Subject: manipulator for 50 kg sacks

Hello,

We build welded steel lifting and handling equipment. Our customers in feed and chemical plants still have two people carry 50 kg sacks from pallets to hoppers. Please design us a pneumatic bag handling manipulator: an arm on a column that one operator guides by hand while air carries the weight.

The sacks are woven polypropylene, about 410 × 640 mm and 210 mm thick. They lose some dust and lie tight against each other. Bag tops lie between 250 and 1,550 mm above the floor, 1.0 to 2.4 m from the column's centre, over 300° around it. At busy times two bags go through each minute. In normal work the grip should hold twice a bag's weight.

The plants move the machine every few days, so it can't be bolted down. It may cover 1.2 × 1.2 m of floor and weigh 800 kg. With a bag at full reach we want a quarter in hand against tipping. The forklift's forks measure 120 × 45 mm and sit at 580 mm centres.

If air or mains fails, the bag must not drop. Even when a bag tears off, the gripper must never rise or sink faster than 0.5 m/s. Unplugged, or on the forks, the arm must stay where it was left.

The halls are dry but dusty. They have air at 0.7 MPa on G1/2 couplings, and three-phase 400 V with 1.8 kW to spare for a motor.

We expect to sell 120 a year and want to build each for about 12,000 euros. We have two fitters for assembly and 6,000 euros for tooling in all, so foundry patterns are out.

Regards

## Design

**What a sack at full reach does to the machine**

1. **Load cases.** A bag weighs 490 N. With the arm stretched to 2,655 mm it puts 490 × 2.655 = 1.3 kN·m on the column, and arm and gripper bring the total to about 2.8 kN·m. With the elbow square to the boom, bag, gripper and forearm twist the boom's end by about 0.8 kN·m. The other cases are a torn bag, a lost supply and a ride on the forks.

**Reaching near and far without lifting by hand**

2. **A parallelogram boom with an elbow.** A carriage on a vertical mast would also keep the gripper level. At 2.4 m, with rollers 400 mm apart, the bag alone presses each with 490 × 2.4 / 0.4 = 2.9 kN, and the operator would feel their drag. A single straight boom can't reach a bag at 1.0 m. I use two 1,500 mm parallel bars and a 1,050 mm forearm on an upright elbow 105 mm ahead of the bars. With the elbow folded to 150°, the gripper comes within 0.87 m of the column.

3. **Pivot height.** The upper pivot stands at 2,220 mm. The bars swing about 31° each way, so the pad's rim travels from 189 to 1,752 mm.

**Balancing a weight that comes and goes**

4. **One cylinder, ahead of the mast.** It pushes a link 240 mm along the bars, a ratio of 1,500 / 240 = 6.25. Over the stroke the lever changes almost in step with the load's moment, so a loaded arm needs 7.7 to 8.0 kN throughout and one pressure nearly balances it at any height. A 150 mm bore gives 10.6 kN at 0.6 MPa. A 125 mm bore gives 7.4 kN and fails.

5. **Two preset pressures.** About 0.27 MPa carries the empty arm and 0.44 MPa the loaded one. Weighing each bag would need a sensor and a proportional valve, which the price doesn't allow. The cost is that the machine is set for one bag weight.

6. **Speed held by oil.** Air expands when a bag tears off. A hydraulic limiter on the cylinder's two pins holds the rod to 64 mm/s. That is 0.39 to 0.41 m/s vertically at the gripper.

**Holding a sack that leaks**

7. **Suction from above.** Side clamps have no gap to enter between tight bags, and needles pierce the fabric. A 1.8 kW side-channel blower gives flow as well as −25 kPa. A steel grid of 0.078 m² keeps the skirt open, so a sack that seals well is held with 25 kPa × 0.078 m² = 1.9 kN.

8. **No accidental release.** A sprung bolt blocks the vent lever until the cylinder's line pressure shows that the bag rests. If the blower stops, a compressed-air ejector takes over while the bag sinks at about 0.35 m/s. If the air fails, the controller lets the bag sink at once too: the blower still holds it, and the air receiver keeps the rod lock open until it rests.

**Steel where the moments run**

9. **Column and slew.** The column is S235 pipe, 133 × 6 mm, stressed to 2.8 kN·m / 72,700 mm³ = 39 MPa. A 70 mm spindle of 42CrMo4 sees about 83 MPa at the neck. Two taper roller bearings with centres 195 mm apart take about 14 kN each.

10. **Boom.** The bars are S355 box, 80 × 80 × 4 mm. At the link the upper bar carries about 1.4 kN·m and 4.5 kN of pull, or some 65 MPa where its side walls are cut for the boss. Pivots have double-row ball bearings. The twist from a square elbow loads the worst with about 9 kN, against 14.3 kN static.

11. **Forearm as duct.** A 70 mm box and a 57 × 3 mm tube carry both bag and vacuum, so no hose hangs beside the operator. Where tube meets box, about 0.46 kN·m gives 70 MPa. Elbow and swivel turn on hollow spindles with a 32 mm bore.

**Standing free, and staying put on the forks**

12. **The base is the ballast.** The plate is 1,040 mm square and 40 mm thick. Base and column weigh about 470 kg. About the plate's edge, the bag and arm tip with 2.0 kN·m and the rest holds with at least 2.8. Each 10 mm of plate is worth 84 kg and 0.43 kN·m. The fork pockets measure 132 × 52 mm inside, at 580 mm centres.

13. **Brakes that springs close.** Slew, elbow and swivel are pushed by hand and need no motors.

| Axis | Range | Holding |
|---|---|---|
| Slew | 330° | 2 × 0.35 × 3.2 kN × 123 mm = 275 N·m |
| Lift | 62.8° | 10 kN rod lock, against 8.0 kN |
| Elbow | 300° | 0.42 × 10.3 kN × 41 mm = 177 N·m, before the gain from the shoe's wrap |
| Swivel | 344° | none, but a bolt for the ride |

The empty arm's moment about the column is about 1.5 kN·m, so the slew brake holds it on a slope of some 10°. Damped stops end the slew and elbow.

A truck that brakes at 0.5 g turns the empty arm with 0.75 kN·m, nearly three times what the slew brake holds. For each ride an M20 bolt therefore goes down through the turret's foot into the nearest of 18 holes in the brake disc, at most 10° away, or 16° where the slew's stop is in the way. At 96 mm from the axis it takes 7.8 kN, which bends it with about 310 MPa; class 8.8 yields at 640. The swivel feels only a few N·m, so an M6 bolt into one of 12 holes in its body is enough. Between rides the bolts sit in parking threads on the turret's foot and on the forearm's drop tube.

**Making 120 a year without patterns**

- Base, turret, boom, head and forearm: cut plate, pipe and box section, welded, then bored or reamed where bearings and pins sit. This keeps tooling money out of the structure.
- Spindles, pins, spacers, housings and aluminium gripper parts: turned; spindle seats and pins are ground.
- Cabinet: folded from one sheet.
- Covers: vacuum formed ABS with drafted sides. Skirt: compression moulded rubber. These simple moulds take the tooling budget.
- Bought: cylinders, limiter, bearings, seals, blower, filter, ejector, valves, switchgear, grips and hoses.

**Hoses and cables**

- The vacuum hose runs from the elbow through three sleeves on the upper bar, over the mast to the dust filter and blower.
- Controls follow the lower bar and forearm in one bundle, with a loop at the elbow.
- Air and mains hang in a loop outside the column. The limited slew makes a rotary union unnecessary.
- Mains gear has its own sealed box; the cabinet holds only air and 24 V.

**Assembly and service**

1. Weld, machine and paint the structures. Bolt column and pockets to the base.
2. Fit neck, disc and spindle. Lower the turret on, shim its bearings, and add caliper and mast.
3. Build bearings into the bars; pin bars, head, link, cylinder and limiter.
4. Pin the elbow brake's crank and shoe in the head, hang the forearm there, then bolt on the brake's cylinder. Fit swivel, handle and pad.
5. Mount shelf, blower, switch box and cabinet; run hoses; fit covers.
6. Balance empty, then loaded, and proof-load to 125%.

Linings, filter and the pad's foam rim are the main wearing parts. A bolt takes up elbow lining wear, and a nipple greases the slew bearings.

**Check against the brief**

Three changes asked for below are not yet in the model that follows. The ejector with its air reserve, the switch box's new place and the elbow's closer stops all hold up its release.

- Payload 50 kg: met for lifting, with 8.0 of the cylinder's 10.6 kN. The welds' life isn't shown: each bag puts 490 N × 0.62 m / 6,530 mm³ = 47 MPa on the tube at the forearm's box, to be checked against its weld class.
- Heights 250 to 1,550 mm: met, 189 to 1,752 mm.
- Distance 1.0 to 2.4 m: met, from 0.87 m to at least 2,435 mm at both ends of the lift.
- Slew 300°: met, 330°.
- Two bags a minute: to be tested; full lift and descent take about 8.5 s of the 30.
- Grip of twice the weight: met on the grid's area, 2.2 times even at the −14 kPa alarm.
- Floor area: missed. The base keeps to it, 1,040 mm square, but above it the switch box swings round at head height, out to about 0.74 m from the column's centre. It must hang beneath the blower's shelf instead, within 0.6 m of that centre. The air receiver has to grow in the same room, so its size comes first, then the box's place and the paths of its four cables.
- Mass: estimated at 655 to 730 kg, against 800; to be weighed with the bigger receiver.
- Tipping: to be tested; at least 1.4 by estimate, against the 1.25 asked for.
- Forks: met, with 12 mm spare width and 7 mm spare height.
- 0.5 m/s: the limiter allows 0.41 m/s at worst. The steel's spring-back when a bag tears off adds to that, and has to be worked out.
- Supply failure: missed. If the air fails, the blower holds the bag while it sinks. If the mains fail, the ejector holds 780 N on a sack that leaks 7 l/s; a worse sack may fall. If both fail together, the bag falls: a full descent of 4.6 s takes 3.5 × 4.6 = 16 l of air, and the 1.5 l receiver gives about 3 l between 0.6 and 0.4 MPa. The leakiest sack has to be measured and the ejector sized for it, at the cost of more air. Then the receiver must grow until it alone can feed the ejector that long, which takes 8 l even for the present one. After an emergency stop the bag hangs locked, and if the mains then fail, the buffer feeds the ejector's valve for only 30 s. That valve must stay open without current.
- Staying put: met. Unplugged on level ground, the brakes hold the arm. On the forks they aren't enough, since at full reach about 100 N overcomes the slew brake and the swivel has none, so two bolts lock both for each ride, sized for braking at 0.5 g. The elbow then sees about 0.14 kN·m, which its brake holds.
- Supplies: met, G1/2, 400 V and a 1.8 kW blower.
- Dust: a filter guards the blower and the mains box is sealed, but nothing is rated for explosive dust. The buyer has to say whether the halls are zoned.
- Cost: not costed. Welded structures, hand-moved axes, preset pressures and a plate as ballast serve it. Before release, the machine must be priced against 12,000 euros, its three moulds against 6,000, and the two fitters' hours counted for 120 a year.

One more weak spot: near the top of the lift, a fast swing into the elbow's stop can let the forearm touch the lower bar and mark its paint. The stops must move in, and there is room: at 145° the gripper still comes within 0.96 m.

design.py (build123d, millimetres) builds the pieces and their assembly, and ends with product, the parts list, where each made piece names the folder of its shop programs. Its other words: bodies: what moves as one, the first standing still; joins: how the copies of a body hold; joints: a tree, each at 0 in the pose drawn; stops: copies that meet at the end of a range; loops: pins that close a linkage; followers: pushed along until they touch; springs: their two ends; cables: drawn only; order: each copy with the way it comes from, and how far; show: about six seconds of the product at work; yearly: how many are made in a year; spec: the ratings, loads, sizes and flows of such a product; drives: what moves each axis; tools: tool points with their payload; tolerances: datums, sizes and fits that matter, by piece. Part 1 of 5:

FILE: design.py
"""Air-balanced column manipulator for 50 kg bags, with forklift base and vacuum gripper."""
import math

from build123d import *


LOW = (Align.CENTER, Align.CENTER, Align.MIN)
HIGH = (Align.CENTER, Align.CENTER, Align.MAX)
PITCH = {4: 0.7, 5: 0.8, 6: 1, 8: 1.25, 10: 1.5, 12: 1.75, 16: 2}
CLEAR = {4: 4.5, 5: 5.5, 6: 6.6, 8: 9, 10: 11, 12: 13.5, 16: 17.5}
WELD_PLAY = 0.4  # a plate's hole over the tube that is welded into it
SPIGOT_PLAY = 0.06  # comes off a spigot
SOFT_PRESS = 0.6  # the grip of rubber on a seat
CONE_PLAY = 0.01  # h6, as in a wheel hub: the taper roller bearings' cones slide on, and the nut clamps them on a spacer
CONE_SPACER_WALL, SHIM_T = 4, 1  # each spacer is short by a pack of shims, 0.5 to 2, chosen until its bearings have no play
DOWEL_D, DOWEL_L, DOWEL_PRESS = 8, 24, 0.02  # ISO 8734
DOWEL_HOLE = DOWEL_D - DOWEL_PRESS
CENTRE_HOLE = 6  # 60 degrees
DRILL_POINT = 0.3  # its height, times the diameter
VENT_D = 8  # of a closed weldment


def sin(degrees):
    return math.sin(math.radians(degrees))


def cos(degrees):
    return math.cos(math.radians(degrees))


def polar(radius, angle):
    return radius * cos(angle), radius * sin(angle)


def ring_of(pitch_circle, count, first=0):
    return [polar(pitch_circle / 2, first + 360 * k / count) for k in range(count)]


def grid(xs, ys):
    return [(x, y) for x in xs for y in ys]


def both(size):
    return -size, size


LIFT_POSE, ELBOW_POSE = -1.5, -45
SLEW_RANGE, ELBOW_RANGE = 165, 150  # each way from the middle; the lift's range follows from its cylinder's stroke

# End stops of slew and elbow: a striker meets a profile damper on each flank of a wedge
DAMPER_D, DAMPER_END, DAMPER_L, DAMPER_STUD, DAMPER_TAP, WEDGE_T = 34, 30, 30, 6, 8, 30  # each takes 48 J; at 1 m/s the slew brings 46 J and the elbow 38

# Base and column
BASE, BASE_T, BASE_CLIP = 1040, 40, 70
POCKET_W, POCKET_H, POCKET_WALL, POCKET_R, POCKET_L, POCKET_X = 140, 60, 4, 6, 1000, 290
POCKET_END_H, POCKET_END_T = 76, 4  # a plate on the far end, which stands above the pocket
PAD_L, PAD_W, PAD_T, PAD_Y, PAD_BOLT_X = 290, 80, 8, 470, 112
FOOT_W, FOOT_L, FOOT_T = 420, 680, 20
FOOT_BOLTS = [p for p in grid((-170, 0, 170), (-305, 0, 305)) if any(p)]
PAD_BOLTS = [(x + dx, y) for x, y in grid(both(POCKET_X), both(PAD_Y)) for dx in both(PAD_BOLT_X)]
COLUMN_D, COLUMN_WALL = 133, 6  # its top is welded through to the flange, with a 5 fillet
GUSSET_L, GUSSET_H, GUSSET_T, GUSSET_TOP, GUSSET_TOE, GUSSET_SNIPE = 170, 225, 12, 28, 15, 10
FLANGE_D, FLANGE_T, FLANGE_SPIGOT, FLANGE_Z = 196, 15, 104, 1050
FLANGE_BOLTS = ring_of(165, 6)
COLUMN_Z = BASE_T + FOOT_T
COLUMN_L = FLANGE_Z - FLANGE_T - COLUMN_Z
INLET_Z, INLET_ANGLE, INLET_W, INLET_REACH, INLET_T = 700, 104, 90, 140, 8  # behind the column
INLET_HOLES, INLET_EARTH = grid((112,), both(22)), (84, 0)

# Slew bearing unit
SLEW_BEARING = dict(bore=70, outside=110, width=25, cone=25, cup=19, roller=9.6, count=26, angle=16)  # ISO 355, 32014
SLEW_SEAT = SLEW_BEARING["outside"] - 0.05  # P7
SLEW_SEAL = (90, 110, 12)  # DIN 3760
SLEW_SHIM = (80, 70, SHIM_T)  # DIN 988
SLEW_NUT = (70, 92, 12)  # KM 14, M70 x 2
NECK_D, NECK_H, NECK_FLANGE_T, NECK_SPIGOT_L = 102, 126, 16, 5
DISC_D, DISC_T = 280, 10
RIDE_R, RIDE_ANGLE, RIDE_PARK_R, RIDE_HOLE = 96, 84, 165, 22  # for a ride an M20 bolt, class 8.8, leaves its parking thread and goes through the turret's foot into the disc
DISC_DOWELS = ring_of(86, 3)
STOP_R, STOP_Z, DOG_ANGLE, DOG_W, DOG_END = 170, 1107, 98, 28, 200  # the wedge hangs from the turret's foot, behind the neck
HANGER_W, HANGER_TIP, HANGER_LAND = 70, 44, 10
TOOTH_ANGLE, TOOTH_ROOT, TOOTH_TIP = 123, 60, 12  # its striker is welded on the neck
DISC_Z = FLANGE_Z + NECK_H
SPINDLE_Z = DISC_Z + DISC_T
SLEW_COLLAR, SLEW_SPAN, SLEW_THREAD_L, SLEW_PRESS = 78, 170, 18, 0.05
SLEW_PLUG = DISC_T + NECK_H + NECK_SPIGOT_L
SLEW_LOWER = SPINDLE_Z + SLEW_COLLAR + SLEW_BEARING["width"]  # the cups' shoulders
SLEW_UPPER = SLEW_LOWER + SLEW_SPAN
SLEW_NUT_Z = SLEW_UPPER + SLEW_BEARING["width"]

# Turret
TURRET_Z, TURRET_D, HOUSING_L, HOUSING_BORE, HOUSING_RELIEF, SLEW_SEAL_Z = 1200, 140, 340, 100, 112, 46
NIPPLE_Z, NIPPLE_ANGLE = 175, 180
TURRET_FOOT_T, TURRET_FOOT_R, TURRET_FOOT_L = 25, 96, 226  # it is welded through to the housing's 14 mm wall, with a 7 fillet: under 100 MPa with a bag
CALIPER_ANGLE, CALIPER_R, CALIPER_W, CALIPER_END = 135, 123, 72, 176
JAW_H, JAW_T, JAW_TIP, JAW_THROAT, BRIDGE_TIP, BRIDGE_NOTCH_R = 40, 15, 106, 144, 72, 78
JAW_SCREWS = grid((160,), both(16))
GUIDE_D, GUIDE_PLAY, CALIPER_FLOAT = 20, 0.5, 4  # the caliper floats on two guides, so that both linings press
POST_FLANGE_D, HOUSING_FLANGE_T, POST_WALL = 200, 20, 5
POST_SCREWS, POST_DOWELS = ring_of(172, 8, 22.5), ring_of(172, 2)
PLATE_T = 12  # cheeks, link and head
MAST_Z, MAST_W, MAST_PLATE_L, MAST_PLATE_W = 1830, 140, 152, 172
POST_Z = TURRET_Z + HOUSING_L
POST_L = MAST_Z - POST_Z - 2 * PLATE_T
COVER_T, COVER_CROWN, COVER_EDGE, COVER_GAP, COVER_DRAFT = 2.4, 33, 19, 0.3, 3
COVER_SCREWS = (70, 330)  # above the mast plate

# Parallelogram
PIVOT_Z, BAR_L, BAR_GAP, LEVER = 2220, 1500, 205, 240
BAR, BAR_WALL, BAR_R, BAR_END, BAR_NOSE, BAR_CAP_T = 80, 4, 6, 40, 10, 3  # the front boss closes the bar's nose
PIVOT_BEARING = (25, 52, 20.6)  # 3205-2RS, 14.3 kN static against 9 kN with the elbow square
PIVOT_SEAT = PIVOT_BEARING[1] - 0.03  # P7
BOSS_D, BOSS_L, BEARING_OUT, SIDE_RING_T, SPACER_D = 64, 92, 43, 4, 33
PILOT_D, PILOT_L, PILOT_RELIEF = 51.4, 16, 0.5  # spacer and side rings lie in the boss's bore, in line for the pin
CIRCLIP_GROOVE, CIRCLIP_SLOT, CIRCLIP_T = 55, 2.15, 2  # DIN 472
PIN_D = PIVOT_BEARING[0]
PIN_PLAY, PIN_SHORT, PIN_LEAD, PIN_TAP, PIN_WASHER_D, PIN_WASHER_T = 0.02, 1, 2, 20, 35, 4
# Forks are welded on a spacer, up to 0.5 over size; the pin's screws draw their plates on to the side rings
FORK = BEARING_OUT + SIDE_RING_T  # from the boom's middle to the plates' inner faces
FORK_OUT = FORK + PLATE_T
LINK_DROP, LINK_W, LINK_TOP_R, LINK_END_R, LINK_WAIST = 325, 82, 31, 35, (130, 240)
LINK_SLOT_W, LINK_SLOT_L = 25.3, 27.3  # mast and head set the bars apart, so the lower bar's pin finds its own place in the link
SLEEVE_D, SLEEVE_WALL, SLEEVE_L, SLEEVES = 57, 2, 66, (362, 792, 1233)
EYE_D, EYE_WALL, EYE_L, BAR_EYES, BAR_EYE_Y = 25, 1.5, 12, (333, 708, 1026, 1335), -20
HOSE_D, HOSE_BORE, BUNDLE_D, TIE_D = 48, 40, 18, 3  # the hose is drawn without its ribs

# Lift cylinder, in its own frame from the foot pin
CYLINDER_X, CYLINDER_Z, LUG_R, CYLINDER_EYE = 190, 1262, 31, 90
CLEVIS = FORK - 1  # the pin stands proud of both lugs, so its screws don't bend them
CYLINDER_BORE, CYLINDER_STROKE, CYLINDER_ROD, CYLINDER_CAP, CYLINDER_CAP_T = 150, 250, 36, 160, 32
CYLINDER_REAR, CYLINDER_FRONT, CYLINDER_TIES, CYLINDER_SHUT, CYLINDER_VENT_Z = 40, 435, 64, 508, 392
LOCK_HEAD_T, LOCK_D, LOCK_L, LOCK_X = 85, 66, 70, -45  # the rod lock lies in the front head, and its spring case behind it
PORT_D, PORT_PITCH = 20.96, 1.814  # G1/2
ROD_END_HEAD, ROD_END_BALL, ROD_END_W, ROD_END_L, ROD_END_THREAD, ROD_SHOULDER = 60, 42.86, 31, 94, 24, 58  # ISO 12240-4
# A hydraulic speed limiter stands behind the cylinder, on the same two pins
LIMITER_D, LIMITER_L, LIMITER_BORE, LIMITER_ROD, LIMITER_FLOOR, LIMITER_PISTON, LIMITER_SPARE = 45, 355, 32, 16, 50, 30, 5  # spare stroke at each end
EYE_SPACER_L = FORK - ROD_END_W / 2
LIMITER_Y = FORK_OUT + EYE_SPACER_L + ROD_END_W / 2
LIMITER_OUT = LIMITER_Y + ROD_END_W / 2

# Brakes: springs close them and air opens them
BRAKE_BORE, BRAKE_ROD, BRAKE_BODY, BRAKE_L, BRAKE_NOSE, BRAKE_PLATE_W = 80, 20, 95.5, 110, 14, 100  # ISO 21287
BRAKE_FORCE = 3200  # N, of the springs
BRAKE_SCREWS = grid(both(36), both(36))
PLUNGER_D, SLEW_PLUNGER_L, PLUNGER_STUD, PLUNGER_GUIDE, PLUNGER_HOLE, LINING_D, LINING_T = 32, 33, 18, 32.5, 34, 30, 3
SMALL_PORT_D, SMALL_PORT_PITCH = 9.73, 0.907  # G1/8

# Elbow head, from its upper pivot
HEAD_R, HEAD_L, HEAD_DROP, HEAD_SLOPE, HEAD_WEB_T, HEAD_WEB_H = 38, 167, 238, 49, 8, 95
ELBOW_X, ELBOW_DROP = 105, 300
STRIP_W, STRIP_H, STRIP_DROP = 26, 130, 40  # on the far plate's rear edge, between the bars

# Elbow and swivel share bearings, nut and seals; heights from the spindle's flange
WRIST_BEARING = dict(bore=45, outside=75, width=20, cone=20, cup=15.5, roller=7.2, count=23, angle=14.6)  # ISO 355, 32009
WRIST_SEAT = WRIST_BEARING["outside"] - 0.04  # P7
ELBOW_GROOVE, ELBOW_SLOT, ELBOW_CIRCLIP_T = 78, 2.65, 2.5  # DIN 472
BACKING_T, BACKING_PLAY = 4, 0.2  # a ring between cup and circlip gives the cage its room
WRIST_SHIM = (55, 45, SHIM_T)  # DIN 988
WRIST_SEAL, DUCT_SEAL = (55, 75, 8), (40, 62, 7)  # DIN 3760
WRIST_NUT = (45, 65, 10)  # KM 9, M45 x 1.5
DUCT, DUCT_SPIGOT, DUCT_SPIGOT_L, RING_GROOVE, RING_SLOT, RING_Z = 32, 44, 12, 40.8, 2.65, -6  # O-ring 40 x 2
WRIST_SHOULDER, WRIST_THREAD_L, WRIST_TIP_L, NUT_ROOM = 68, 13, 20, 68
ELBOW_FLANGE_D, ELBOW_FLANGE_T, ELBOW_COLLAR_D, ELBOW_COLLAR_Z, ELBOW_SEAT_Z = 126, 10, 82, 61, 64
FELT_D, FELT_T = 73, 4  # on the collar, under the seal; it keeps grease off the brake
ELBOW_CONE, ELBOW_SPAN = 76, 46
ELBOW_NUT_Z = ELBOW_CONE + 2 * WRIST_BEARING["width"] + ELBOW_SPAN
ELBOW_SCREWS = ring_of(104, 2) + ring_of(104, 2, 30) + ring_of(104, 2, -30)
ELBOW_NECK_D, ELBOW_NECK_Z, ELBOW_NECK_BORE, ELBOW_TOP = 90, 13, 84, 170
ELBOW_STOP_R, ELBOW_LUG_Z, ELBOW_LUG_END = 100, 19, 147  # the wedge, behind the neck
POST_W, POST_T, POST_TOP, POST_LAND, TONGUE_ROOT, TONGUE_T = 30, 25, 43, 8, 80, 20  # its striker stands on a tongue at the forearm's seat
POST_MITRE = 20  # its top falls outward, and passes under the lower bar at the top of the lift
# Behind the head a shoe wraps the spindle's collar; its sizes are from the elbow's axis
NECK_OPEN, SHOE_W, SHOE_H, SHOE_Z, SHOE_FACE, SHOE_BACK, SHOE_LINING_W, SHOE_LINING_T = 16, 76, 48, 37, 27, 57, 72, 4
SHOE_EAR_Y, SHOE_EAR_H, SHOE_EAR_PLAY, SPRING_PIN_D = 69, 22, 0.2, 8  # it rocks on a tight pin until its lining lies flat
# A bell crank presses it; its sizes are from its pivot, outward and up
CRANK_Y, CRANK_Z, CRANK_W, CRANK_PLAY, CRANK_LIFT, CRANK_R, SHOE_PIN_D, SHOE_PIN_L = 75, 70, 40, 0.5, 2, 13, 12, 80
NOSE_R, NOSE_W, NOSE_ROOT, CRANK_KNEE, CROWN, CROWN_R = 8, 20, -20, 72, (106, -20), 10
CRANK_SPRING_X, SPRING_POCKET_D, CRANK_POCKET_L, LUG_POCKET_L = 58, 16, 6, 17
SHOE_LUG_T, SHOE_LUG_LOW, SHOE_LUG_LEG, SHOE_LUG_FOOT, SHOE_LUG_HEEL, SHOE_LUG_HIGH = 20, -12, (50, 66), -44, 13, 56
MOUNT_Z, MOUNT_GAP, MOUNT_SCREWS = 86, 2, (27, 44)
CAP_FLANGE_T, CAP_D, CAP_H, CAP_TOP, CAP_SPIGOT_L, CAP_SEAL_Z = 8, 72, 30, 125, 5, 11
CAP_SCREWS = ring_of(85, 4, 45)

# Forearm, from the elbow spindle's flange
FOREARM_L, FOREARM_RISE, FOREARM_DROP = 1050, 9, 43
BOX, BOX_REAR, BOX_FRONT, FRONT_CAP_T, FRONT_CAP_TIP, FRONT_CAP_SLOPE = 70, 66, 430, 26, 61, 43
SEAT_REAR, SEAT_FRONT, SEAT_T, SEAT_TAP = 69.5, 82, 25, 17.5
SEAT_LIP_X, SEAT_LIP_H = 66, 10  # ahead of the flange; the box's top wall is welded through against it, with a 4.5 fillet
TUBE_D, TUBE_WALL, TUBE_BEND, TUBE_ENTRY = 57, 3, 115, 10  # it is welded to both faces of the front cap, with a 2.5 fillet inside the box
FOREARM_EYES = (106, 296, 590, 826)
SWIVEL_DROP = 652
CONDUIT_D, CONDUIT_WALL, CONDUIT_L, CONDUIT_Z, CONDUIT_OFF = 28, 2, 335, 170, 47
CONDUIT_LUGS, CONDUIT_LUG_T, CONDUIT_LUG_RIM, CONDUIT_TAB = (208, 398), 6, 7, 42
TIE_RING_D, TIE_RING_BORE, TIE_RING_T, TIE_RING_X = 40, 28, 4, 15

# Swivel and gripper; depths below the drop tube's flange
SOCKET_FLANGE_D, SOCKET_FLANGE_T, SOCKET_D, SOCKET_H, SOCKET_PORT_Z = 100, 12, 66, 74, 50
SOCKET_SCREWS = ring_of(84, 6, 30)
SWIVEL_FLANGE_T, SWIVEL_CONE, SWIVEL_SPAN, SWIVEL_PIN_Z, SWIVEL_PIN_R = 21, 33, 8, 13, 57
SWIVEL_NUT_Z = SWIVEL_CONE + 2 * WRIST_BEARING["width"] + SWIVEL_SPAN
SWIVEL_RANGE = 180 - math.degrees(math.asin(DOWEL_D / SWIVEL_PIN_R))
SWIVEL_LOCK_R, SWIVEL_LOCK_ANGLE, SWIVEL_LOCK_HOLE, SWIVEL_LOCK_DEPTH = 44, 120, 7, 12  # for a ride an M6 bolt, parked on the lower conduit lug, goes through socket and spindle into the body
BODY_D, BODY_Z, BODY_H, BODY_RIBS, RIB_GROOVE, RIB_DEPTH = 136, 23, 79, (18, 32, 46), 5, 3
TOOL_NECK_D, TOOL_NECK_H, TOOL_NECK_BORE, TOOL_SPIGOT, TOOL_SPIGOT_L = 108, 84, 44, 60, 18
TOOL_SCREWS = ring_of(90, 4, 45)
HUB_D, HUB_T, TONGUE_L, TONGUE_W = 226, 10, 196, 44
HUB_Z = BODY_Z + BODY_H + TOOL_NECK_H
DRUM_D, DRUM_H, DRUM_BORE, DRUM_TOP = 236, 44, 206, 10
DRUM_Z = HUB_Z + HUB_T
RIDGE_BORE, RIDGE_H = 230, 0.8  # it squeezes the skirt by a fifth, outside the screws
GRID_SCREWS = ring_of(218, 6)
SKIRT_Z = DRUM_Z + DRUM_H
SKIRT_T, SKIRT_H, SKIRT_TOP, SKIRT_W, SKIRT_L, SKIRT_R, SKIRT_LIP, SKIRT_WALL = 4, 48, 256, 352, 400, 110, 10, 7
FOAM_T, SKIRT_RING_D, SKIRT_RING_T, GRID_POST_D, GRID_POST_NOSE = 8, 238, 4, 12, 8
GRID_Z, GRID_W, GRID_L, GRID_R, GRID_T = 27, 284, 308, 107, 3  # halfway down the skirt, which it holds open against the vacuum
GRID_HOLE, GRID_RINGS = 22, ((0, 1, 0), (76, 6, 0), (156, 12, 0), (246, 18, 10))
HANDLE_D, HANDLE_WALL, HANDLE_BEND, HANDLE_Z = 25, 2, 50, 148
HANDLE_FRONT, HANDLE_Y, HANDLE_KNEE, GRIP_X, GRIP_Y, GRIP_SLOPE, GRIP_REACH = 172, 240, -110, -205, 175, 42, 136
GRIP_D, GRIP_BORE, GRIP_L = 33, 24.3, 108
RIB_X, RIB_T, RIB_FOOT, RIB_W = 58, 8, (32, 92), 24
PENDANT_SCREWS = ((128, 21), (152, 25))  # on a rib: out from the axis, and above the hub
PENDANT_W, PENDANT_L, PENDANT_H = 34, 46, 135
LEAD_D, LEAD_HOLE = 4, 8  # of sensors, buttons and coils; the far grip's runs inside the handlebar
VACUUM_SWITCH_ANGLE = 210  # on the drum

# Release flap; x from the swivel's axis, heights above the hub
FLAP_X, FLAP_VENT, FLAP_D, FLAP_T, FLAP_Z, FLAP_SEAL_T = -84, 36, 50, 4, 3, 4  # spring and vacuum squeeze the foam by a quarter
RELEASE_X, RELEASE_Z, RELEASE_T, RELEASE_PLAY, RELEASE_RANGE, RELEASE_HEEL = -150, 16, 8, 0.5, 15, 22
THUMB, THUMB_D, THUMB_L, THUMB_FAR = (-254, -42), 16, 160, 35  # it reaches to the near grip
BOLT_AT, BOLT_D, BOLT_PLAY, BOLT_STROKE, BOLT_THREAD, BOLT_CASE_D, BOLT_CASE_L = (-122, 38), 8, 0.5, 8, 14, 30, 60  # it locks the lever while a bag hangs
SPRING_X, SPRING_D, SPRING_WIRE, SPRING_L, SPRING_FREE = -186, 14, 1.4, 34, 44
BAG_W, BAG_L, BAG_H, BAG_YAW, BAG_X = 410, 640, 212, 12, 22

# Cabinet, for air and 24 V only; in its own frame: x to the right, y up, z out from its back
CABINET_X, CABINET_Y, CABINET_Z = 20, -110, 1554
CABINET_W, CABINET_H, CABINET_D, CABINET_T, CABINET_BEND = 314, 379, 122, 1.5, 1.5
CABINET_NOTCH, CABINET_LAP, DOOR_D, DOOR_T, DOOR_BEVEL, DOOR_R, DOOR_SCREW_Y, DOOR_SCREW_Z = 20, 104, 152, 2.6, 18, 18, 130, 113
DOOR_THINNING = 0.85  # of its face, in forming
SADDLE_W, SADDLE_Z, SADDLE_SCREW_X, SADDLE_LIP, SADDLE_TAP = 150, 146, 60, 30, 16
CABINET_SCREWS = grid([x - CABINET_X for x in both(SADDLE_SCREW_X)], both(SADDLE_Z))
BACKPLATE_W, BACKPLATE_H, BACKPLATE_T, BACKPLATE_GAP = 292, 356, 4, 10
PANEL_Z = CABINET_T + BACKPLATE_GAP + BACKPLATE_T
GLAND_D, BUNDLE_GLAND_D = 20, 25  # M20 x 1.5, M25 x 1.5
BUNDLE_GLAND = (0, 80)  # along the wall, and out from the back
TOP_GLANDS = ((-38, 80), (38, 50), (70, 72), (-80, 80))  # control cable, receiver, rod lock, ejector
LEFT_GLANDS = ((30, 86),)  # suction valve
BOTTOM_GLANDS = ((-132, 76), (112, 76))  # slew brake, lock valve
BULKHEADS, DRAIN = ((-88, 76), (-54, 80)), (50, 53)  # air in, cylinder; drain
# What stands on the backplate: its place, its width, height and depth, and its ports
# A port is the size of its tube or lead, x and y; with a side, it lies on the top (1) or bottom (-1), and y is its distance from the backplate
UNIT_FOOT_T, UNIT_EAR, COLLAR_L, COLLAR_WALL, BOWL_X, BOWL_Z, BOWL_L = 3, 8, 12, 3.5, 32, 37.5, 95
UNITS = {
    "Air service unit": ((18, -45), (160, 50, 60), {"in": (12, -68, 20, -1), "out": (12, 68, 0), "lead": (4, BOWL_X, 0)}),
    "Air manifold": ((126, -97), (30, 130, 30), {"in": (12, 0, -52), "stop": (12, 0, -28), "receiver": (10, 0, -5), "valves": (6, 0, 16), "empty": (6, 0, 34), "loaded": (6, 0, 52)}),
    "Stop valve": ((-108, 50), (66, 94, 48), {"in": (12, 20, -30), "out": (12, -22, 30, -1), "lead": (4, 20, 34)}),
    "Relay valve": ((-108, -74), (66, 66, 76), {"in": (12, -22, 30, 1), "out": (12, 23, 64, -1), "pilot": (6, 0, 0), "gauge": (6, -22, 22)}),
    "Empty regulator": ((46, 18), (62, 36, 40), {"in": (6, 23, 0), "out": (6, -23, 0)}),
    "Loaded regulator": ((112, 18), (62, 36, 40), {"in": (6, 23, 0), "out": (6, -23, 0)}),
    "Shuttle valve": ((24, 90), (36, 30, 22), {"empty": (6, 9, -7), "loaded": (6, 9, 7), "out": (6, -9, 0)}),
    "Solenoid valves": ((96, 114), (100, 92, 46), {
        "slew brake": (6, -36, -32), "elbow brake": (6, -36, -14), "suction": (6, -18, -32), "lead": (6, -18, -14), "load in": (6, 0, -32), "load out": (6, 0, -14),
        "ejector": (6, 18, -32), "rod lock": (6, 18, -14), "lock valve": (6, 36, -32), "in": (6, 36, -14)}),
    "Pressure switch": ((-112, 145), (36, 30, 35), {"in": (6, -9, -6), "lead": (4, 9, -6)}),
    "Junction box": ((-25, 110), (54, 100, 22), {"control": (11, -13, 28), "pendant": (8, 18, 28), "line": (4, -13, -2), "valves": (6, 14, 4), "stop": (4, -13, -26), "supply": (4, 14, -34)}),
}


def unit_screws(name):
    (x, y), (_, high, _), _ = UNITS[name]
    return [(x, y + dy) for dy in both(high / 2 + UNIT_EAR)]


# Switch box, for the mains, behind the blower; in its own frame like the cabinet
SWITCHBOX_X, SWITCHBOX_Z, SWITCHBOX_W, SWITCHBOX_H, SWITCHBOX_D, SWITCHBOX_WALL, LID_T = -110, 1555, 380, 190, 170, 4, 6
SWITCHBOX_LUG_X, SWITCHBOX_LUG_Y, BOX_POST_W = 130, 107, 40
SWITCHBOX_LUGS = grid(both(SWITCHBOX_LUG_X), both(SWITCHBOX_LUG_Y))
LID_SCREWS = grid(both(SWITCHBOX_W / 2 - 10), both(SWITCHBOX_H / 2 - 10))
SWITCHBOX_TOP, SWITCHBOX_BOTTOM = ((-75, 112), (94, 132)), ((42, 112),)  # control cable, blower; mains
EARTH_GLAND_D, SWITCHBOX_EARTH = 12, (8, 122)  # M12 x 1.5
RAIL_W, RAIL_H, RAIL_T, RAIL_FOOT, RAIL_L, RAIL_Z, RAIL_BARB = 35, 7.5, 1, 27, 356, 12, 0.6  # EN 60715, TH 35
RAIL_SCREWS = grid(both(150), (0,))
RAIL_UNITS = {
    "Logic relay": ((-115, 0), (125, 90, 59), {"control": (7, 42, 36), "in": (4, 57, 36), "safe": (4, 37, -36), "coil": (4, 17, -36)}),
    "Safety relay": ((-40.5, 0), (22.5, 99, 115), {"stop": (4, 0, 38), "in": (4, 5, -22), "out": (4, -5, -38)}),
    "Power supply": ((2, 0), (60, 125, 102), {"in": (4, 4, -54), "logic": (4, -12, 54), "safety": (4, -4, 20)}),
    "Terminal block": ((52, 0), (38, 70, 65), {"mains": (10, -10, -20), "out": (4, 2, 24), "earth": (3, -15, 0)}),
    "Contactor": ((94, 0), (45, 120, 86), {"in": (4, 10, -28), "blower": (10, 0, 26), "coil": (4, -14, -28)}),
    "Motor switch": ((142, 0), (45, 97, 97), {"in": (4, -12, 38), "out": (4, 12, -38), "supply": (4, -12, -40)}),
}

# Blower, filter and receiver, behind the cabinet
SHELF_Z, SHELF_T, SHELF_X, SHELF_Y, SHELF_TONGUE = 1390, 8, (-262, 75), (PLATE_T - CABINET_Y, 485), 60
SHELF_EARTH, BOX_POST_Y = (-70, 468), 473  # M5
APRON_X, APRON_Y, APRON_T, APRON_H, SHELF_GUSSET_H = (-282, -110), 138, 6, 120, 60
BLOWER_Y, BLOWER_D, BLOWER_AXIS, BLOWER_FOOT_T, BLOWER_PORT = 310, 310, 160, 5, (-292, -64, 44)
BLOWER_FEET = grid((-200, -24), both(128))
VALVE_D, VALVE_L, VALVE_THREAD, VALVE_PITCH, VALVE_HEAD_D, VALVE_HEAD_L = 76, 90, 41.91, 2.309, 60, 108  # the suction valve, G1 1/4
VALVE_STUB, INTAKE_Z, INTAKE_D, INTAKE_L, RELIEF_X, RELIEF_D, RELIEF_L = 16, 72, 52, 80, -48, 48, 70  # its intake, and the blower's relief valve
EJECTOR_AT, EJECTOR_D, EJECTOR_CROSS, EJECTOR_ENDS, EJECTOR_THREAD = (88, 10), 36, 37, (-30, 140), 26.44  # level, from the middle of the filter's lid; G3/4
BUFFER_D, BUFFER_H, BUFFER_STUD = 30, 30, 20
FILTER_AT, FILTER_TILT, FILTER_D, FILTER_L, FILTER_INLET, FILTER_OUTLET, FILTER_SCREWS = (-252, 60, 1752), 30, 148, 170, 24, 62, (60, 130)
RECEIVER_X, RECEIVER_Y, RECEIVER_D, RECEIVER_L, RECEIVER_SCREW = -140, 250, 100, 240, 70
CUFF_L, ELBOW_CUFF_L = 36, 88


# Worked out from the sizes
def link_pin(lift):
    return LEVER * cos(lift), PIVOT_Z + LEVER * sin(lift) - LINK_DROP


def cylinder_length(lift):
    return math.dist(link_pin(lift), (CYLINDER_X, CYLINDER_Z))


def cylinder_tilt(lift):
    return math.degrees(math.asin((link_pin(lift)[0] - CYLINDER_X) / cylinder_length(lift)))


def lift_at(length):
    """The bars' slope at a length of the cylinder."""
    high = PIVOT_Z - LINK_DROP - CYLINDER_Z
    span = math.hypot(CYLINDER_X, high)
    return math.degrees(math.atan2(CYLINDER_X, high) + math.asin((length ** 2 - LEVER ** 2 - span ** 2) / (2 * LEVER * span)))


def forearm_point(along, above=0):
    return along * cos(FOREARM_RISE) - above * sin(FOREARM_RISE), 0, along * sin(FOREARM_RISE) + above * cos(FOREARM_RISE) - FOREARM_DROP


CYLINDER_L, CYLINDER_TILT = cylinder_length(LIFT_POSE), cylinder_tilt(LIFT_POSE)
CYLINDER_ENDS = (CYLINDER_SHUT, CYLINDER_SHUT + CYLINDER_STROKE)  # its cushioned ends stop the lift
LOWEST, HIGHEST = [lift_at(length) for length in CYLINDER_ENDS]
TUBE_PATH = [forearm_point(BOX_FRONT - TUBE_ENTRY), forearm_point(FOREARM_L / cos(FOREARM_RISE)), (FOREARM_L, 0, SOCKET_H - TUBE_ENTRY - SWIVEL_DROP)]
HANDLE_HALF = [(GRIP_X - GRIP_REACH * cos(GRIP_SLOPE), GRIP_Y, -GRIP_REACH * sin(GRIP_SLOPE)), (GRIP_X, GRIP_Y, 0), (HANDLE_KNEE, HANDLE_Y, 0), (HANDLE_FRONT, HANDLE_Y, 0)]
HANDLE_PATH = [(x, -y, z) for x, y, z in HANDLE_HALF] + HANDLE_HALF[::-1]
FILTER_HOLES = [(FILTER_AT[0] + down * sin(FILTER_TILT), FILTER_AT[2] - down * cos(FILTER_TILT) - SHELF_Z) for down in FILTER_SCREWS]


# Features that many pieces share; each works on the part that is being built
def turn(z, *steps, mode=Mode.ADD):
    """Revolves a stepped outline about the z axis, from z upward; a step is its diameter and where it ends."""
    corners = [(0, z)]
    for d, end in steps:
        corners += [(d / 2, z), (d / 2, end)]
        z = end
    with BuildSketch(Plane.XZ) as half:
        Polygon(*corners, (0, z), align=None)
    revolve(half.sketch, Axis.Z, mode=mode)


def bore(z, *steps):
    turn(z, *steps, mode=Mode.SUBTRACT)


def lead_in(part, size, *rims):
    """Chamfers the circles about the z axis that have these diameters and heights."""
    circles = part.edges().filter_by(GeomType.CIRCLE)
    chamfer([e for e in circles if any(abs(2 * e.radius - d) < 1e-3 and (e.arc_center - Vector(0, 0, z)).length < 1e-3 for d, z in rims)], size)


def holes(d, places):
    """Through holes along z."""
    with Locations(*places):
        Hole(d / 2)


def blind(d, depth, places):
    with Locations(*places):
        Cylinder(d / 2, depth, align=HIGH, mode=Mode.SUBTRACT)


def drilled(d, depth, places):
    """Blind holes that end in the drill's point."""
    blind(d, depth, places)
    with Locations(*[at * Pos(0, 0, -depth) for at in places]):
        Cone(0, d / 2, DRILL_POINT * d, align=HIGH, mode=Mode.SUBTRACT)


def tapped(d, depth, places):
    """Blind threads, drilled two pitches deeper."""
    blind(d, depth, places)
    drilled(round(d - PITCH[d] + 0.01, 1), depth + 2 * PITCH[d], places)


def dowel_holes(depth, places):
    blind(DOWEL_HOLE, depth, places)
    drilled(DOWEL_D - 0.2, depth + 0.5, places)


def facing(origin, out, x_dir=None):
    """A place on a face, with its z pointing out of it."""
    return Plane(origin=origin, x_dir=x_dir, z_dir=out).location


def on_top(places, z):
    return [Pos(x, y, z) for x, y in places]


def beneath(places, z):
    return [Pos(x, y, z) * Rot(180, 0, 0) for x, y in places]


def hexagon(across, z0, z1, places=((0, 0),), mode=Mode.ADD):
    with BuildSketch(Plane.XY.offset(z0)) as flats:
        with Locations(*places):
            RegularPolygon(across / 2, 6, major_radius=False)
    extrude(flats.sketch, z1 - z0, mode=mode)


def round_tube(d, wall, length):
    with BuildPart() as tube:
        with BuildSketch():
            Circle(d / 2)
            Circle(d / 2 - wall, mode=Mode.SUBTRACT)
        extrude(amount=length)
    return tube.part


def flat_ring(outside, inside, thickness):
    return round_tube(outside, (outside - inside) / 2, thickness)


def box_section(plane, wide, high, wall, radius, length):
    with BuildSketch(plane) as section:
        RectangleRounded(wide, high, radius)
        RectangleRounded(wide - 2 * wall, high - 2 * wall, radius - wall, mode=Mode.SUBTRACT)
    extrude(section.sketch, length)


def bent_tube(corners, d, wall, radius):
    with BuildPart() as tube:
        with BuildLine() as path:
            FilletPolyline(*corners, radius=radius)
        with BuildSketch(Plane(corners[0], z_dir=Vector(corners[1]) - Vector(corners[0]))):
            Circle(d / 2)
            Circle(d / 2 - wall, mode=Mode.SUBTRACT)
        sweep(path=path.wire())
    return tube.part


# Base and column
def make_base_plate():
    with BuildPart() as plate:
        with BuildSketch() as outline:
            Rectangle(BASE, BASE)
            chamfer(outline.vertices(), BASE_CLIP)
        extrude(amount=BASE_T)
        holes(16, FOOT_BOLTS)
        holes(12, PAD_BOLTS)
    return plate.part


def make_fork_pocket():
    with BuildPart() as pocket:
        box_section(Plane.XY, POCKET_W, POCKET_H, POCKET_WALL, POCKET_R, POCKET_L)
    return pocket.part


def make_pocket_end():
    with BuildPart() as end:
        with BuildSketch():
            RectangleRounded(POCKET_W, POCKET_END_H, 3, align=(Align.CENTER, Align.MIN))
        extrude(amount=POCKET_END_T)
    return end.part


def make_pocket_pad():
    with BuildPart() as pad:
        with BuildSketch():
            RectangleRounded(PAD_L, PAD_W, 4)
        extrude(amount=PAD_T)
        holes(CLEAR[12], grid(both(PAD_BOLT_X), (0,)))
    return pad.part


def make_foot_plate():
    with BuildPart() as plate:
        with BuildSketch():
            RectangleRounded(FOOT_W, FOOT_L, 12)
        extrude(amount=FOOT_T)
        holes(CLEAR[16], FOOT_BOLTS)
    return plate.part


def make_column():
    return round_tube(COLUMN_D, COLUMN_WALL, COLUMN_L)


def make_gusset():
    with BuildPart() as gusset:
        with BuildSketch():
            Polygon((GUSSET_SNIPE, 0), (GUSSET_L, 0), (GUSSET_L, GUSSET_TOE), (GUSSET_TOP, GUSSET_H), (0, GUSSET_H), (0, GUSSET_SNIPE), align=None)
        extrude(amount=GUSSET_T)
    return gusset.part


def make_column_flange():
    with BuildPart() as flange:
        turn(0, (FLANGE_D, FLANGE_T))
        bore(0, (FLANGE_SPIGOT, FLANGE_T))
        lead_in(flange, 1, *grid((FLANGE_D, FLANGE_SPIGOT), (0, FLANGE_T)))
        holes(CLEAR[12], FLANGE_BOLTS)
    return flange.part


def make_inlet_plate():
    with BuildPart() as plate:
        with BuildSketch() as outline:
            Rectangle(INLET_REACH, INLET_W, align=(Align.MIN, Align.CENTER))
            fillet(outline.vertices().group_by(Axis.X)[-1], 15)
            Circle(COLUMN_D / 2, mode=Mode.SUBTRACT)
        extrude(amount=INLET_T)
        holes(GLAND_D + 0.4, INLET_HOLES)
        holes(5, [INLET_EARTH])
    return plate.part


def make_slew_neck():
    seat, spigot = SLEW_BEARING["bore"], FLANGE_SPIGOT - 2 * SPIGOT_PLAY
    with BuildPart() as neck:
        turn(-NECK_SPIGOT_L, (spigot, 0), (FLANGE_D, NECK_FLANGE_T), (NECK_D + 8, NECK_FLANGE_T + 4), (NECK_D, NECK_H))
        bore(-NECK_SPIGOT_L, (seat, NECK_H))
        lead_in(neck, 1, (spigot, -NECK_SPIGOT_L), (FLANGE_D, 0), (FLANGE_D, NECK_FLANGE_T), (NECK_D, NECK_H), (seat, NECK_H), (seat, -NECK_SPIGOT_L))
        lead_in(neck, 3, (NECK_D + 8, NECK_FLANGE_T + 4))
        holes(CLEAR[12], FLANGE_BOLTS)
        dowel_holes(DOWEL_L - DISC_T + 2, on_top(DISC_DOWELS, NECK_H))
    return neck.part


def make_slew_spindle():
    seat, collar, nut = SLEW_BEARING["bore"], SLEW_SEAL[0], SLEW_NUT_Z - SPINDLE_Z
    low, top = -SLEW_PLUG - SLEW_THREAD_L, nut + SLEW_THREAD_L
    with BuildPart() as spindle:
        turn(low, (seat, -SLEW_PLUG - 1), (seat - 3, 4 - SLEW_PLUG), (seat + SLEW_PRESS, 0), (collar, SLEW_COLLAR), (seat - CONE_PLAY, nut - 4), (seat - 3, nut + 1), (seat, top))
        lead_in(spindle, 1.5, (seat, low), (seat, top), (collar, SLEW_COLLAR))
        lead_in(spindle, 0.5, (collar, 0))
        with Locations(Pos(0, 0, top), *beneath([(0, 0)], low)):
            Cone(0, CENTRE_HOLE / 2, CENTRE_HOLE * cos(30), align=HIGH, mode=Mode.SUBTRACT)
    return spindle.part


def cone_setback(bearing):
    return bearing["width"] - bearing["cone"]


def cone_spacer(bearing, span):
    inside, outside, length = bearing["bore"] + 0.4, bearing["bore"] + 2 * CONE_SPACER_WALL, span + 2 * cone_setback(bearing) - SHIM_T
    with BuildPart() as sleeve:
        turn(0, (outside, length))
        bore(0, (inside, length))
        lead_in(sleeve, 0.4, *grid((outside, inside), (0, length)))
    return sleeve.part


def make_slew_spacer():
    return cone_spacer(SLEW_BEARING, SLEW_SPAN)


def make_brake_disc():
    with BuildPart() as disc:
        turn(0, (DISC_D, DISC_T))
        bore(0, (SLEW_BEARING["bore"] + 1, DISC_T))
        holes(DOWEL_D, DISC_DOWELS)
        holes(RIDE_HOLE, ring_of(2 * RIDE_R, 18))
    return disc.part


# End stops; a stop is its radius, the angle between wedge and striker as they meet, and the striker's thickness
SLEW_STOP, ELBOW_STOP = (STOP_R, 180 - SLEW_RANGE, TOOTH_TIP), (ELBOW_STOP_R, 180 - ELBOW_RANGE, POST_T)


def flank(stop, out=0):
    """A point on a wedge's flank, which lies parallel to the striker as they meet; so far out from the damper's axis."""
    radius, angle, striker = stop
    along, off = radius + out, striker / 2 + DAMPER_L
    return along * cos(angle) + off * sin(angle), along * sin(angle) - off * cos(angle)


def damper_seats(stop):
    (x, y), angle = flank(stop), stop[1]
    return [facing((x, side * y, WEDGE_T / 2), (-sin(angle), side * cos(angle), 0)) for side in both(1)]


def wedge(stop, wide, end):
    """About the joint's axis, along x."""
    left = [flank(stop, -DAMPER_D / 2), flank(stop, (wide / 2 - flank(stop)[1]) / sin(stop[1])), (end, wide / 2)]
    with BuildSketch() as outline:
        Polygon(*[(x, -y) for x, y in left], *left[::-1], align=None)
    extrude(outline.sketch, WEDGE_T)
    tapped(6, DAMPER_TAP, damper_seats(stop))


def make_stop_tooth():
    right = [(0, -TOOTH_ROOT / 2), (NECK_D / 2, -TOOTH_ROOT / 2), (STOP_R - DAMPER_D / 2, -TOOTH_TIP / 2), (STOP_R + DAMPER_D / 2, -TOOTH_TIP / 2)]
    with BuildPart() as tooth:
        with BuildSketch():
            Polygon(*right, *[(x, -y) for x, y in right[::-1]], align=None)
            Circle(NECK_D / 2, mode=Mode.SUBTRACT)
        extrude(amount=WEDGE_T)
    return tooth.part


def make_stop_dog():
    with BuildPart() as dog:
        wedge(SLEW_STOP, DOG_W, DOG_END)
    return dog.part


def make_stop_hanger():
    low = STOP_Z - HANGER_LAND - TURRET_Z
    with BuildPart() as hanger:
        with BuildSketch() as outline:
            Polygon((-HANGER_TIP / 2, low), (HANGER_TIP / 2, low), (HANGER_W / 2, 0), (-HANGER_W / 2, 0), align=None)
            fillet(outline.vertices().group_by(Axis.Y)[0], 6)
        extrude(amount=PLATE_T)
    return hanger.part


def make_stop_damper():
    """A hollow barrel on its own screw."""
    with BuildPart() as damper:
        with BuildSketch(Plane.XZ):
            with BuildLine():
                Polyline((DAMPER_END / 2, DAMPER_L), (0, DAMPER_L), (0, 0), (DAMPER_END / 2, 0))
                ThreePointArc((DAMPER_END / 2, 0), (DAMPER_D / 2, DAMPER_L / 2), (DAMPER_END / 2, DAMPER_L))
            make_face()
        revolve(axis=Axis.Z)
        turn(-DAMPER_STUD, (6, 0))
        bore(8, (DAMPER_END / 2, DAMPER_L))
        hexagon(5, 4, 8, mode=Mode.SUBTRACT)
    return damper.part


# Turret
NIPPLE = facing((*polar(TURRET_D / 2, NIPPLE_ANGLE), NIPPLE_Z), (*polar(1, NIPPLE_ANGLE), 0))


def make_slew_housing():
    seat, lower, upper = SLEW_SEAT, SLEW_LOWER - TURRET_Z, SLEW_UPPER - TURRET_Z
    mouth = upper + SLEW_BEARING["width"]
    with BuildPart() as housing:
        turn(0, (TURRET_D, HOUSING_L))
        bore(0, (HOUSING_RELIEF, SLEW_SEAL_Z - 2), (seat, lower), (HOUSING_BORE, upper), (seat, mouth), (HOUSING_RELIEF, HOUSING_L))
        lead_in(housing, 0.8, (HOUSING_RELIEF, 0), (HOUSING_RELIEF, HOUSING_L), (seat, SLEW_SEAL_Z - 2), (seat, mouth))
        blind(8, TURRET_D / 4, [NIPPLE])
    return housing.part


def on_caliper(places):
    return [(x * cos(CALIPER_ANGLE) - y * sin(CALIPER_ANGLE), x * sin(CALIPER_ANGLE) + y * cos(CALIPER_ANGLE)) for x, y in places]


def make_turret_foot():
    with BuildPart() as foot:
        with BuildSketch() as outline:
            Circle(TURRET_FOOT_R)
            Rectangle(TURRET_FOOT_L, TURRET_D, align=(Align.MIN, Align.CENTER))
            Rectangle(CALIPER_END, CALIPER_W, align=(Align.MIN, Align.CENTER), rotation=CALIPER_ANGLE)
            Rectangle(DOG_END + PLATE_T + HANGER_LAND, HANGER_W + 2 * HANGER_LAND, align=(Align.MIN, Align.CENTER), rotation=DOG_ANGLE)
            fillet(outline.vertices().filter_by(lambda v: abs(v.Y) > 1), 6)
            Circle((TURRET_D + WELD_PLAY) / 2, mode=Mode.SUBTRACT)
        extrude(amount=TURRET_FOOT_T)
        holes(PLUNGER_GUIDE, on_caliper([(CALIPER_R, 0)]))
        holes(GUIDE_D + GUIDE_PLAY, on_caliper(JAW_SCREWS))
        holes(20, [polar(RIDE_PARK_R, DOG_ANGLE), polar(RIDE_R, RIDE_ANGLE)])
    return foot.part


def make_clevis_lug():
    with BuildPart() as lug:
        with BuildSketch():
            Circle(LUG_R)
            Rectangle(2 * LUG_R, CYLINDER_Z - TURRET_Z - TURRET_FOOT_T, align=(Align.CENTER, Align.MAX))
        extrude(amount=PLATE_T)
        holes(PIN_D, [(0, 0)])
    return lug.part


def make_housing_flange():
    with BuildPart() as flange:
        turn(0, (POST_FLANGE_D, HOUSING_FLANGE_T))
        bore(0, (TURRET_D + WELD_PLAY, HOUSING_FLANGE_T))
        holes(10, POST_SCREWS)
        holes(DOWEL_HOLE, POST_DOWELS)
    return flange.part


def make_post_flange():
    with BuildPart() as flange:
        turn(0, (POST_FLANGE_D, PLATE_T))
        holes(CLEAR[10], POST_SCREWS)
        holes(DOWEL_D, POST_DOWELS)
    return flange.part


def make_mast_post():
    return round_tube(TURRET_D, POST_WALL, POST_L)


def make_mast_plate():
    with BuildPart() as plate:
        with BuildSketch():
            RectangleRounded(MAST_PLATE_L, MAST_PLATE_W, 12)
        extrude(amount=PLATE_T)
        holes(VENT_D, [(0, 0)])
    return plate.part


CHEEK_H = PIVOT_Z - MAST_Z
CHEEK_SCREWS = [(side, (side * MAST_W / 2, up - CHEEK_H, PLATE_T / 2)) for side in both(1) for up in COVER_SCREWS]


def make_mast_cheek():
    with BuildPart() as cheek:
        with BuildSketch():
            Circle(MAST_W / 2)
            Rectangle(MAST_W, CHEEK_H, align=(Align.CENTER, Align.MAX))
        extrude(amount=PLATE_T)
        holes(PIN_D, [(0, 0), (0, -BAR_GAP)])
        tapped(4, 10, [facing(at, (side, 0, 0)) for side, at in CHEEK_SCREWS])
    return cheek.part


def cover_half_width(z, grow):
    return MAST_W / 2 + COVER_GAP + grow + (PLATE_T - z) * math.tan(math.radians(COVER_DRAFT))


def cover_form(grow, length):
    """The crowned shape inside a mast cover, or with grow its outside."""
    edge = COVER_EDGE + grow * 0.65
    rim, knee = cover_half_width(0, grow), cover_half_width(edge, grow)
    with BuildSketch(Plane.XZ) as section:
        with BuildLine():
            Polyline((-knee, edge), (-rim, 0), (rim, 0), (knee, edge))
            ThreePointArc((knee, edge), (0, COVER_CROWN + grow), (-knee, edge))
        make_face()
        fillet(section.vertices().group_by(Axis.Y)[-1], 5 + grow)
    with BuildPart() as form:
        revolve(split(section.sketch, Plane.YZ, mode=Mode.PRIVATE), Axis.Z, 180)
        extrude(section.sketch, length, dir=(0, -1, 0))
    return form.part


def make_mast_cover():
    with BuildPart() as cover:
        add(cover_form(COVER_T, CHEEK_H - 2))
        add(cover_form(0, CHEEK_H), mode=Mode.SUBTRACT)
        blind(CLEAR[4], 10, [facing(at, (side, 0, 0)) * Pos(0, 0, 6) for side, at in CHEEK_SCREWS])
    return cover.part


SADDLE_HOLES = [(x, CABINET_Y, PLATE_T / 2) for x in both(SADDLE_SCREW_X)]


def make_cabinet_saddle():
    with BuildPart() as saddle:
        with BuildSketch():
            Polygon((-SADDLE_W / 2, CABINET_Y), (SADDLE_W / 2, CABINET_Y), (SADDLE_W / 2, -SADDLE_LIP), (-SADDLE_W / 2, -SADDLE_LIP), align=None)
            Circle(TURRET_D / 2, mode=Mode.SUBTRACT)
        extrude(amount=PLATE_T)
        tapped(6, SADDLE_TAP, [facing(at, (0, -1, 0)) for at in SADDLE_HOLES])
    return saddle.part


BUFFER_HOLES = [(x, BLOWER_Y + y) for x, y in BLOWER_FEET]
RECEIVER_HOLES = [(RECEIVER_X + x, RECEIVER_Y) for x in both(RECEIVER_SCREW)]


SHELF_SCREWS = grid(both(SADDLE_SCREW_X), [CABINET_Z + z - SHELF_Z for z in both(SADDLE_Z)])


def make_shelf_back():
    """It hangs the shelf on the two rear saddles."""
    right = [(SHELF_TONGUE / 2, -SHELF_T - SHELF_GUSSET_H), (SHELF_TONGUE / 2, -SHELF_T - SHELF_GUSSET_H / 2), (SADDLE_W / 2, -SHELF_T), (SADDLE_W / 2, SHELF_SCREWS[-1][1] + 16)]
    with BuildPart() as back:
        with BuildSketch() as outline:
            Polygon(*right, *[(-x, y) for x, y in right[::-1]], align=None)
            fillet(outline.vertices().group_by(Axis.Y)[-1], 8)
        extrude(amount=PLATE_T)
        holes(CLEAR[6], SHELF_SCREWS)
    return back.part

def make_blower_shelf():
    (left, right), (near, far) = SHELF_X, SHELF_Y
    with BuildPart() as shelf:
        with BuildSketch() as outline:
            with Locations((left, near)):
                Rectangle(right - left, far - near, align=Align.MIN)
            fillet(outline.vertices().group_by(Axis.Y)[-1], 4)
        extrude(amount=SHELF_T)
        holes(CLEAR[8], BUFFER_HOLES + RECEIVER_HOLES)
        holes(5, [SHELF_EARTH])
    return shelf.part


BOX_POST_HOLES = grid((0,), [SWITCHBOX_Z + y - SHELF_Z for y in both(SWITCHBOX_LUG_Y)])


def make_box_post():
    with BuildPart() as post:
        with BuildSketch() as outline:
            Rectangle(BOX_POST_W, BOX_POST_HOLES[-1][1] + 16, align=(Align.CENTER, Align.MIN))
            fillet(outline.vertices().group_by(Axis.Y)[-1], 8)
        extrude(amount=SHELF_T)
        holes(6, BOX_POST_HOLES)
    return post.part


def make_shelf_gusset():
    reach = SHELF_Y[1] - SHELF_Y[0] - 10
    with BuildPart() as gusset:
        with BuildSketch():
            Polygon((0, -8), (0, -SHELF_GUSSET_H), (80, -SHELF_GUSSET_H), (reach, -15), (reach, 0), (8, 0), align=None)
        extrude(amount=SHELF_T)
    return gusset.part


def make_shelf_apron():
    with BuildPart() as apron:
        with BuildSketch():
            with Locations((sum(APRON_X) / 2, -APRON_H / 2)):
                RectangleRounded(APRON_X[1] - APRON_X[0], APRON_H, 4)
        extrude(amount=APRON_T)
    return apron.part


def make_filter_arm():
    (x0, z0), (x1, z1) = FILTER_HOLES
    with BuildPart() as arm:
        with BuildSketch() as outline:
            Polygon((SHELF_X[0] + 6, 0), (x1 + 50, 0), (x1 + 50, z1), (x0 + 15, z0 + 25), (x0 - 30, z0 + 10), (-294, 195), (SHELF_X[0] + 6, 95), align=None)
            fillet(outline.vertices().filter_by(lambda v: v.Y > 1), 8)
        extrude(amount=APRON_T)
        holes(CLEAR[8], FILTER_HOLES)
    return arm.part


def make_caliper_jaw():
    with BuildPart() as jaw:
        with BuildSketch(Plane.XZ):
            Polygon((JAW_TIP, 0), (CALIPER_END, 0), (CALIPER_END, JAW_H), (JAW_THROAT, JAW_H), (JAW_THROAT, JAW_T), (JAW_TIP, JAW_T), align=None)
        extrude(amount=CALIPER_W / 2 - 6, both=True)
        holes(CLEAR[10], JAW_SCREWS)
    return jaw.part


def brake_seat(x):
    """The holes for a brake cylinder that stands on a plate."""
    holes(PLUNGER_HOLE, [(x, 0)])
    with Locations(*beneath([(x + dx, y) for dx, y in BRAKE_SCREWS], 0)):
        CounterSinkHole(CLEAR[10] / 2, 11.2, PLATE_T, 90)


def make_caliper_bridge():
    with BuildPart() as bridge:
        with BuildSketch():
            with Locations((BRIDGE_TIP, 0)):
                RectangleRounded(CALIPER_END - BRIDGE_TIP, BRAKE_PLATE_W, 6, align=(Align.MIN, Align.CENTER))
            Circle(BRIDGE_NOTCH_R, mode=Mode.SUBTRACT)
        extrude(amount=PLATE_T)
        brake_seat(CALIPER_R)
        holes(10, JAW_SCREWS)
    return bridge.part


GUIDE_L = TURRET_FOOT_T + CALIPER_FLOAT


def make_caliper_guide():
    with BuildPart() as guide:
        turn(0, (GUIDE_D, GUIDE_L))
        bore(0, (CLEAR[10], GUIDE_L))
        lead_in(guide, 0.3, *grid((GUIDE_D,), (0, GUIDE_L)))
    return guide.part


def make_slew_plunger():
    with BuildPart() as plunger:
        turn(-SLEW_PLUNGER_L, (PLUNGER_D, 0), (9.4, 3), (12, PLUNGER_STUD))
        lead_in(plunger, 0.5, (PLUNGER_D, 0), (PLUNGER_D, -SLEW_PLUNGER_L))
        lead_in(plunger, 1, (12, PLUNGER_STUD))
    return plunger.part


def make_brake_lining():
    with BuildPart() as lining:
        turn(0, (LINING_D, LINING_T))
    return lining.part


# Cabinet
def cabinet_wall(wall, places, inside=False):
    """Places on a wall of the cabinet, which is named by the way that it faces."""
    half = (CABINET_W if wall[0] else CABINET_H) / 2 - CABINET_T * inside
    out = Vector(*wall) * (-1 if inside else 1)
    return [facing((wall[0] * half, along, z) if wall[0] else (along, wall[1] * half, z), out, (0, 0, 1)) for along, z in places]


TOP, BOTTOM, LEFT, RIGHT = (0, 1), (0, -1), (-1, 0), (1, 0)
DOOR_SCREWS = grid(both(DOOR_SCREW_Y), (DOOR_SCREW_Z,))
CABINET_HOLES = [(TOP, BUNDLE_GLAND_D + 0.4, [BUNDLE_GLAND]), (TOP, GLAND_D + 0.4, TOP_GLANDS), (LEFT, GLAND_D + 0.4, LEFT_GLANDS),
                 (BOTTOM, GLAND_D + 0.4, [*BOTTOM_GLANDS, *BULKHEADS, DRAIN]), (LEFT, 5.4, DOOR_SCREWS), (RIGHT, 5.4, DOOR_SCREWS)]
CORNER_GAP = 0.5


def make_cabinet():
    fold = CABINET_BEND + CABINET_T
    with BuildPart() as cabinet:
        for plane, across, along, short in ((Plane.XZ, CABINET_W, CABINET_H, 0), (Plane.YZ, CABINET_H, CABINET_W, CABINET_T + CORNER_GAP)):
            with BuildSketch(plane) as channel:  # the back and two walls
                RectangleRounded(across, 2 * CABINET_D, fold, align=(Align.CENTER, Align.MIN))
                with Locations((0, CABINET_T)):
                    RectangleRounded(across - 2 * CABINET_T, 2 * CABINET_D, CABINET_BEND, align=(Align.CENTER, Align.MIN), mode=Mode.SUBTRACT)
                Rectangle(across, CABINET_D, align=(Align.CENTER, Align.MIN), mode=Mode.INTERSECT)
            extrude(amount=along / 2 - fold, both=True)
            with BuildSketch(plane):  # above the bends the walls run on to the corners
                with Locations(*grid(both((across - CABINET_T) / 2), (fold + CABINET_T,))):
                    Rectangle(CABINET_T, CABINET_D - fold - CABINET_T, align=(Align.CENTER, Align.MIN))
            extrude(amount=along / 2 - short, both=True)
        with Locations(*on_top(grid(both(CABINET_W / 2), both(CABINET_H / 2)), CABINET_LAP)):  # room for the cover's round corners
            Box(2 * CABINET_NOTCH, 2 * CABINET_NOTCH, CABINET_D, align=LOW, mode=Mode.SUBTRACT)
        holes(CLEAR[6], CABINET_SCREWS)
        for wall, d, places in CABINET_HOLES:
            blind(d, CABINET_T, cabinet_wall(wall, places))
    return cabinet.part


def door_gap(z):
    return COVER_GAP + (CABINET_D - z) * math.tan(math.radians(COVER_DRAFT))


def door_form(grow):
    """The bevelled shape inside the cabinet's cover, or with grow its outside."""
    rim, knee, face = CABINET_LAP + 1, DOOR_D - DOOR_BEVEL - DOOR_T, DOOR_D - DOOR_T * DOOR_THINNING
    with BuildPart() as form:
        for z, out in ((rim, door_gap(rim)), (knee, door_gap(knee)), (face, door_gap(knee) - DOOR_BEVEL + 4)):
            lift, out = (grow * DOOR_THINNING if z == face else grow * 0.4 if z == knee else 0), out + grow * (0.5 if z == face else 1)
            with BuildSketch(Plane.XY.offset(z + lift)):
                RectangleRounded(CABINET_W + 2 * out, CABINET_H + 2 * out, DOOR_R + 4 + out)
        loft(ruled=True)
        fillet(form.edges().filter_by(lambda e: e.bounding_box().min.Z > rim + 1 and e.bounding_box().size.Z < 0.01), 4 + grow)
    return form.part


def make_cabinet_cover():
    with BuildPart() as cover:
        add(door_form(DOOR_T))
        add(door_form(0), mode=Mode.SUBTRACT)
        blind(CLEAR[4], 10, [at * Pos(0, 0, 6) for wall in (LEFT, RIGHT) for at in cabinet_wall(wall, DOOR_SCREWS)])
    return cover.part


UNIT_SCREWS = [at for name in UNITS for at in unit_screws(name)]


def make_backplate():
    with BuildPart() as plate:
        with BuildSketch():
            RectangleRounded(BACKPLATE_W, BACKPLATE_H, 5)
        extrude(amount=BACKPLATE_T)
        holes(CLEAR[6], CABINET_SCREWS)
        holes(4, UNIT_SCREWS)
    return plate.part


# Parallelogram
BAR_PIVOTS, BOSS_HOLE = (0, LEVER, BAR_L), BOSS_D + WELD_PLAY / 2


def make_parallel_bar():
    with BuildPart() as bar:
        box_section(Plane.YZ.offset(-BAR_END), BAR, BAR, BAR_WALL, BAR_R, BAR_END + BAR_L + BAR_NOSE)
        holes(BOSS_HOLE, grid(BAR_PIVOTS, (0,)))
    return bar.part


def end_cap(side, thickness):
    with BuildPart() as cap:
        with BuildSketch():
            RectangleRounded(side, side, BAR_R)
        extrude(amount=thickness)
    return cap.part


def make_bar_cap():
    return end_cap(BAR - 2, BAR_CAP_T)


BEARING_FACE = BEARING_OUT - PIVOT_BEARING[2]  # from the boss's middle to a bearing
